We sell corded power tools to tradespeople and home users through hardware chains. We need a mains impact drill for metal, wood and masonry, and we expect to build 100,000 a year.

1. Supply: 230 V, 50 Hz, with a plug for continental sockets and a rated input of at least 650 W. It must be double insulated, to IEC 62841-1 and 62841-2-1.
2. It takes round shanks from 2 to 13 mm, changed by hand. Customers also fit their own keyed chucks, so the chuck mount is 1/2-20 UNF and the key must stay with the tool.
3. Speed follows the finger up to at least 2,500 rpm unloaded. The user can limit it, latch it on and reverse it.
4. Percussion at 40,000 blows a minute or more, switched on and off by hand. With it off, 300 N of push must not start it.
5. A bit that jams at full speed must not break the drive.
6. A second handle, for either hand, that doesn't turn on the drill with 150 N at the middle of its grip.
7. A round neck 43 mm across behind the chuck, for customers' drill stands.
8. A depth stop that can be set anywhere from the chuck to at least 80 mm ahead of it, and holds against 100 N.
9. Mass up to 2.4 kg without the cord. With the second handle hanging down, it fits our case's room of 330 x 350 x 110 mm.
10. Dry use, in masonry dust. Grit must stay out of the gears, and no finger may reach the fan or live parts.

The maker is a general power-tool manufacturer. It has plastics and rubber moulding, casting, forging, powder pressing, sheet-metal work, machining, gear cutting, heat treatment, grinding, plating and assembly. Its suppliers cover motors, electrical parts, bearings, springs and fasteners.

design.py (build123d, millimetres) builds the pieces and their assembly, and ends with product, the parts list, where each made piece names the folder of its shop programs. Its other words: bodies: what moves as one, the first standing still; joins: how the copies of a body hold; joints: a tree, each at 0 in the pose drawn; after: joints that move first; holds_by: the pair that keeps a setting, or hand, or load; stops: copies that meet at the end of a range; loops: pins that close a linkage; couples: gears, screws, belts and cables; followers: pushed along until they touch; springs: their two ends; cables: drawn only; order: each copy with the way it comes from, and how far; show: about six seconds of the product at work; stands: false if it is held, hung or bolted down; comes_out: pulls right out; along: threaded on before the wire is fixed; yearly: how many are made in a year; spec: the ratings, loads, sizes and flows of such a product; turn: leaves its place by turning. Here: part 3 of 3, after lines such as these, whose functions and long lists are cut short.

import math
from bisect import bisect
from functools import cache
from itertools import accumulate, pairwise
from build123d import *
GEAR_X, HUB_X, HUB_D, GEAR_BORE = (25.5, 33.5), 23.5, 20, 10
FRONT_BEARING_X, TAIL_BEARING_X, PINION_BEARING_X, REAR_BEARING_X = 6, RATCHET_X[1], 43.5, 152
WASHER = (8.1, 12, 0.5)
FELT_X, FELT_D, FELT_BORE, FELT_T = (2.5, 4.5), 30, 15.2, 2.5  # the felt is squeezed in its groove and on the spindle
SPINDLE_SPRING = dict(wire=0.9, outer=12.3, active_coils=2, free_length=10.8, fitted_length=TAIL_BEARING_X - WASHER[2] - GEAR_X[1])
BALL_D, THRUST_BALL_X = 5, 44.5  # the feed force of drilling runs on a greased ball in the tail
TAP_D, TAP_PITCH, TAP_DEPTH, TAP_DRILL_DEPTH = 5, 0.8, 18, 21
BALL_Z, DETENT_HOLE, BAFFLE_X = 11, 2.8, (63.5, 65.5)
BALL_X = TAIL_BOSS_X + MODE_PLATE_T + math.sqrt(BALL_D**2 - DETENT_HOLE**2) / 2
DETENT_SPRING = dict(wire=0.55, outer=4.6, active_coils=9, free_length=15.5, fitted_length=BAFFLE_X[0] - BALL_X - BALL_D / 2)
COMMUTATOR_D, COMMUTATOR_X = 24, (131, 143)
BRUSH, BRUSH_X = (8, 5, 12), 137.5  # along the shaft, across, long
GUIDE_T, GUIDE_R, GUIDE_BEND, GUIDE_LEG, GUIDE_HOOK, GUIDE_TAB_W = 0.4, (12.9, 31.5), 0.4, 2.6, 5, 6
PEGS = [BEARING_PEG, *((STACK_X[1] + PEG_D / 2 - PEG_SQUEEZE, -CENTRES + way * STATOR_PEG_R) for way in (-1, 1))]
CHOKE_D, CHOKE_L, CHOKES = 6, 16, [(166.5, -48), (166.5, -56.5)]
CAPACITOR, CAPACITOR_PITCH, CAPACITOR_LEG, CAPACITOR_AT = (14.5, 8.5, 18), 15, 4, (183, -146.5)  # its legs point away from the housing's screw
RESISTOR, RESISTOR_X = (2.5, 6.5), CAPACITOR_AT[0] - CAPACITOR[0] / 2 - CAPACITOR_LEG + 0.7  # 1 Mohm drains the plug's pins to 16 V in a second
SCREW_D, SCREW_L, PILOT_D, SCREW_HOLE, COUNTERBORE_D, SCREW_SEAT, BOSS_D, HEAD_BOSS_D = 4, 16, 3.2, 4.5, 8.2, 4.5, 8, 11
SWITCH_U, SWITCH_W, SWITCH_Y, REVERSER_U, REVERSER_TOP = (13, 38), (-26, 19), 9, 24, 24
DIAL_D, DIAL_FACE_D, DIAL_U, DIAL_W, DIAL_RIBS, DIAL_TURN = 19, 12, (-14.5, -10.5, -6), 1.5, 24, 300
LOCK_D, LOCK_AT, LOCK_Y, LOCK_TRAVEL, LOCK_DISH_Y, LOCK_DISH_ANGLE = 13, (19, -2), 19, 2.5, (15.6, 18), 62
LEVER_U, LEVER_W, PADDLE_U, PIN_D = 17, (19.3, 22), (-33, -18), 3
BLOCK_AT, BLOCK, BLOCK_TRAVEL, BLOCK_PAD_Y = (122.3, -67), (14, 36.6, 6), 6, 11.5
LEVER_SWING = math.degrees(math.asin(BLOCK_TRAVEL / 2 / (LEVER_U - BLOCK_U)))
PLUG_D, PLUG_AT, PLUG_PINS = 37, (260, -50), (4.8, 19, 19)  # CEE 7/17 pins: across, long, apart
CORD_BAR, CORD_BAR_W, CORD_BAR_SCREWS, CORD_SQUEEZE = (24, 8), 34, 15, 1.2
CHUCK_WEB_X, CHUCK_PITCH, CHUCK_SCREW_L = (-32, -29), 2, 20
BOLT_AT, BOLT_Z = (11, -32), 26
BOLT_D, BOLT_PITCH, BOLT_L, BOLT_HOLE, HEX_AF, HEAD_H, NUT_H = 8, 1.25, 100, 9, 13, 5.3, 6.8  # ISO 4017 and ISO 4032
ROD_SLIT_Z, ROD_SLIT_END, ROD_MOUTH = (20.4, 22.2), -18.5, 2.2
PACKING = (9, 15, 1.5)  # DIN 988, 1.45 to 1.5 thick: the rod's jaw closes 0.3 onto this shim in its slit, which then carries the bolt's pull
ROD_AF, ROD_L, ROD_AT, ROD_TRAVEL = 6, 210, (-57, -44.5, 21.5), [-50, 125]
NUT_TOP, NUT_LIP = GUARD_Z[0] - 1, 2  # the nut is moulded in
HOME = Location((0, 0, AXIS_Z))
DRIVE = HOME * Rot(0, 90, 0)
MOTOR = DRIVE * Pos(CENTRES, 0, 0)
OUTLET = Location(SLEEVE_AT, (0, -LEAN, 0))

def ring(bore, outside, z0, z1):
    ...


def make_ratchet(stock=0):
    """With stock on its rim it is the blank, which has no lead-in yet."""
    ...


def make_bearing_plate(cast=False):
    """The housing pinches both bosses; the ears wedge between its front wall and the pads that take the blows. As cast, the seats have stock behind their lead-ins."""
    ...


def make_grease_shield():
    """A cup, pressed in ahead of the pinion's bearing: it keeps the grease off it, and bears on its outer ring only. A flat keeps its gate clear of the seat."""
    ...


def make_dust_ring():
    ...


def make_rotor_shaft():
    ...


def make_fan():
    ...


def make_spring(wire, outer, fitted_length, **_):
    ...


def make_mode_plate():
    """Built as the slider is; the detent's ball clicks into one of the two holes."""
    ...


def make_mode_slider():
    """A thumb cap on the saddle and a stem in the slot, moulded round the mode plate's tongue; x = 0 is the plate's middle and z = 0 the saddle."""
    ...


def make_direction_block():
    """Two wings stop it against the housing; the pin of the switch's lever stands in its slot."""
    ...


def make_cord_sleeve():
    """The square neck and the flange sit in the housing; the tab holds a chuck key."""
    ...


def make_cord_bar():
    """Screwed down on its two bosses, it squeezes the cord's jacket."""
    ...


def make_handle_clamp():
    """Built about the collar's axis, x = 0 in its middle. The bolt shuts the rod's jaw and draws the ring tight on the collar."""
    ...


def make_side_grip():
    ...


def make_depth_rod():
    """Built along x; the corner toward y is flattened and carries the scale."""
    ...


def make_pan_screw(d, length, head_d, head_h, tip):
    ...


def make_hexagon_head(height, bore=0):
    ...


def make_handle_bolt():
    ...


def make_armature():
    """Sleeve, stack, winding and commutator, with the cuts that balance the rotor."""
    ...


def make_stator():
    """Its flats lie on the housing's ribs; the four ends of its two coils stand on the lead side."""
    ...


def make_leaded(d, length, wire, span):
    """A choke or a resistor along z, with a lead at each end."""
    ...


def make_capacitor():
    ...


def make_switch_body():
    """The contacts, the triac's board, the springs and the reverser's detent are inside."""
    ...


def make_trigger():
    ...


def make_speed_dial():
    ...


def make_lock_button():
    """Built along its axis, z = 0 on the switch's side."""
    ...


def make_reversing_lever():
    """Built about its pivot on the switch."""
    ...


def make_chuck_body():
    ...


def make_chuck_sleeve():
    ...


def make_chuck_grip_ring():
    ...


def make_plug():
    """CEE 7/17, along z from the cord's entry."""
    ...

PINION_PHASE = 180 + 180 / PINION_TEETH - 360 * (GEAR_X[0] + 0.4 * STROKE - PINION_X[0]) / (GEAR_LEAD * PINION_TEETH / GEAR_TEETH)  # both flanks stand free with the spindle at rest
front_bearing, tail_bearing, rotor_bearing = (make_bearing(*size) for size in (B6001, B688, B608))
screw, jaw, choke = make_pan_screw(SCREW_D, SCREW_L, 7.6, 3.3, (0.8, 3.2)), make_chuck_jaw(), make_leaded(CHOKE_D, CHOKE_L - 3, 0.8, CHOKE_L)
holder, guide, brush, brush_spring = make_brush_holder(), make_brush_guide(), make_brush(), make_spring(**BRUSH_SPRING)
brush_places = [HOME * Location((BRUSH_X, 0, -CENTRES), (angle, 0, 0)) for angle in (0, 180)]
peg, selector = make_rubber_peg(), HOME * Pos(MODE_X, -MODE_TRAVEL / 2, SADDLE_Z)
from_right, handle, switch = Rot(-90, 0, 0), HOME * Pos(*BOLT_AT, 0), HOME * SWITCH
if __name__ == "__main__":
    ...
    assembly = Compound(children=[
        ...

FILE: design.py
        DRIVE * Pos(0, 0, (sum(FELT_X) - FELT_T) / 2) * make_dust_ring(),  # Dust ring-1
        DRIVE * Pos(0, 0, FRONT_BEARING_X) * front_bearing[0],  # Front bearing inner-1
        DRIVE * Pos(0, 0, FRONT_BEARING_X) * front_bearing[1],  # Front bearing outer-1
        DRIVE * Pos(0, 0, TAIL_BEARING_X) * tail_bearing[0],  # Tail bearing inner-1
        DRIVE * Pos(0, 0, TAIL_BEARING_X) * tail_bearing[1],  # Tail bearing outer-1
        DRIVE * Pos(0, 0, GEAR_X[1]) * make_spring(**SPINDLE_SPRING),  # Spindle spring-1

        DRIVE * Pos(0, 0, TAIL_BEARING_X - WASHER[2]) * ring(*WASHER[:2], 0, WASHER[2]),  # Washer-1
        DRIVE * make_ratchet(),  # Ratchet-1
        DRIVE * make_bearing_plate(),  # Bearing plate-1
        selector * make_mode_plate(),  # Mode plate-1
        selector * make_mode_slider(),  # Mode slider-1
        DRIVE * Pos(-BALL_Z, 0, BALL_X + BALL_D / 2) * make_spring(**DETENT_SPRING),  # Detent spring-1
        DRIVE * Pos(-BALL_Z, 0, BALL_X) * Sphere(BALL_D / 2),  # Detent ball-1
        MOTOR * Rot(0, 0, PINION_PHASE) * make_rotor_shaft(),  # Rotor shaft-1
        MOTOR * make_armature(),  # Armature-1
        MOTOR * make_fan(),  # Fan-1
        MOTOR * make_stator(),  # Stator-1
        MOTOR * make_grease_shield(),  # Grease shield-1
        *[MOTOR * Pos(0, 0, x) * rotor_bearing[0] for x in (PINION_BEARING_X, REAR_BEARING_X)],  # Rotor bearing inner
        *[MOTOR * Pos(0, 0, x) * rotor_bearing[1] for x in (PINION_BEARING_X, REAR_BEARING_X)],  # Rotor bearing outer
        *[HOME * Pos(x, 0, z) * from_right * peg for x, z in PEGS],  # Rubber peg
        *[place * holder for place in brush_places],  # Brush holder
        *[place * guide for place in brush_places],  # Brush guide
        *[place * brush for place in brush_places],  # Carbon brush
        *[place * Pos(0, -GUIDE_T / 2, COMMUTATOR_D / 2 + BRUSH[2]) * brush_spring for place in brush_places],  # Brush spring
        *[DRIVE * Pos(-z, 0, x) * choke for x, z in CHOKES],  # Choke
        HOME * Pos(CAPACITOR_AT[0], 0, CAPACITOR_AT[1]) * make_capacitor(),  # Capacitor-1
        HOME * Pos(RESISTOR_X, 0, CAPACITOR_AT[1]) * make_leaded(*RESISTOR, 0.6, CAPACITOR_PITCH - 0.8),  # Resistor-1
        switch * make_switch_body(),  # Switch body-1
        switch * make_trigger(),  # Trigger-1
        switch * Location((0, 0, DIAL_W), (0, 90, 0)) * make_speed_dial(),  # Speed dial-1
        switch * Location((LOCK_AT[0], -SWITCH_Y, LOCK_AT[1]), (90, 0, 0)) * make_lock_button(),  # Lock button-1
        switch * Location((LEVER_U, 0, 0), (0, 0, -LEVER_SWING)) * make_reversing_lever(),  # Reversing lever-1
        HOME * Pos(BLOCK_AT[0], BLOCK_TRAVEL / 2, BLOCK_AT[1]) * make_direction_block(),  # Direction block-1
        HOME * OUTLET * make_cord_sleeve(),  # Cord sleeve-1
        HOME * OUTLET * Pos(0, 0, CORD_BAR_W) * from_right * make_cord_bar(),  # Cord bar-1
        *[HOME * OUTLET * Pos(way * CORD_BAR_SCREWS / 2, SCREW_SEAT, CORD_BAR_W) * from_right * screw for way in (-1, 1)],  # Screw
        Location((*PLUG_AT, PLUG_D / 2), (0, 90, 0)) * make_plug(),  # Plug-1
        DRIVE * make_chuck_body(),  # Chuck body-1
        DRIVE * make_chuck_grip_ring(),  # Chuck grip ring-1
        DRIVE * make_chuck_sleeve(),  # Chuck sleeve-1
        *[DRIVE * Rot(0, 0, 120 * k) * jaw for k in range(3)],  # Chuck jaw
        DRIVE * Location((0, 0, CHUCK_WEB_X[0]), (180, 0, 0)) * make_pan_screw(TAP_D, CHUCK_SCREW_L, 9.5, 3.7, (3.8, 0.6)),  # Chuck screw-1
        HOME * Pos(BOLT_AT[0], 0, 0) * make_handle_clamp(),  # Handle clamp-1
        handle * Location((0, 0, BOLT_Z), (0, 0, 30)) * make_handle_bolt(),  # Handle bolt-1
        handle * Pos(0, 0, ROD_SLIT_Z[0]) * ring(*PACKING[:2], 0, PACKING[2]),  # Packing washer-1
        handle * make_side_grip(),  # Side grip-1
        handle * Pos(0, 0, NUT_TOP - NUT_H) * make_hexagon_head(NUT_H, BOLT_D),  # Handle nut-1
        HOME * Location(ROD_AT, (150, 0, 0)) * make_depth_rod(),  # Depth rod-1
    ])
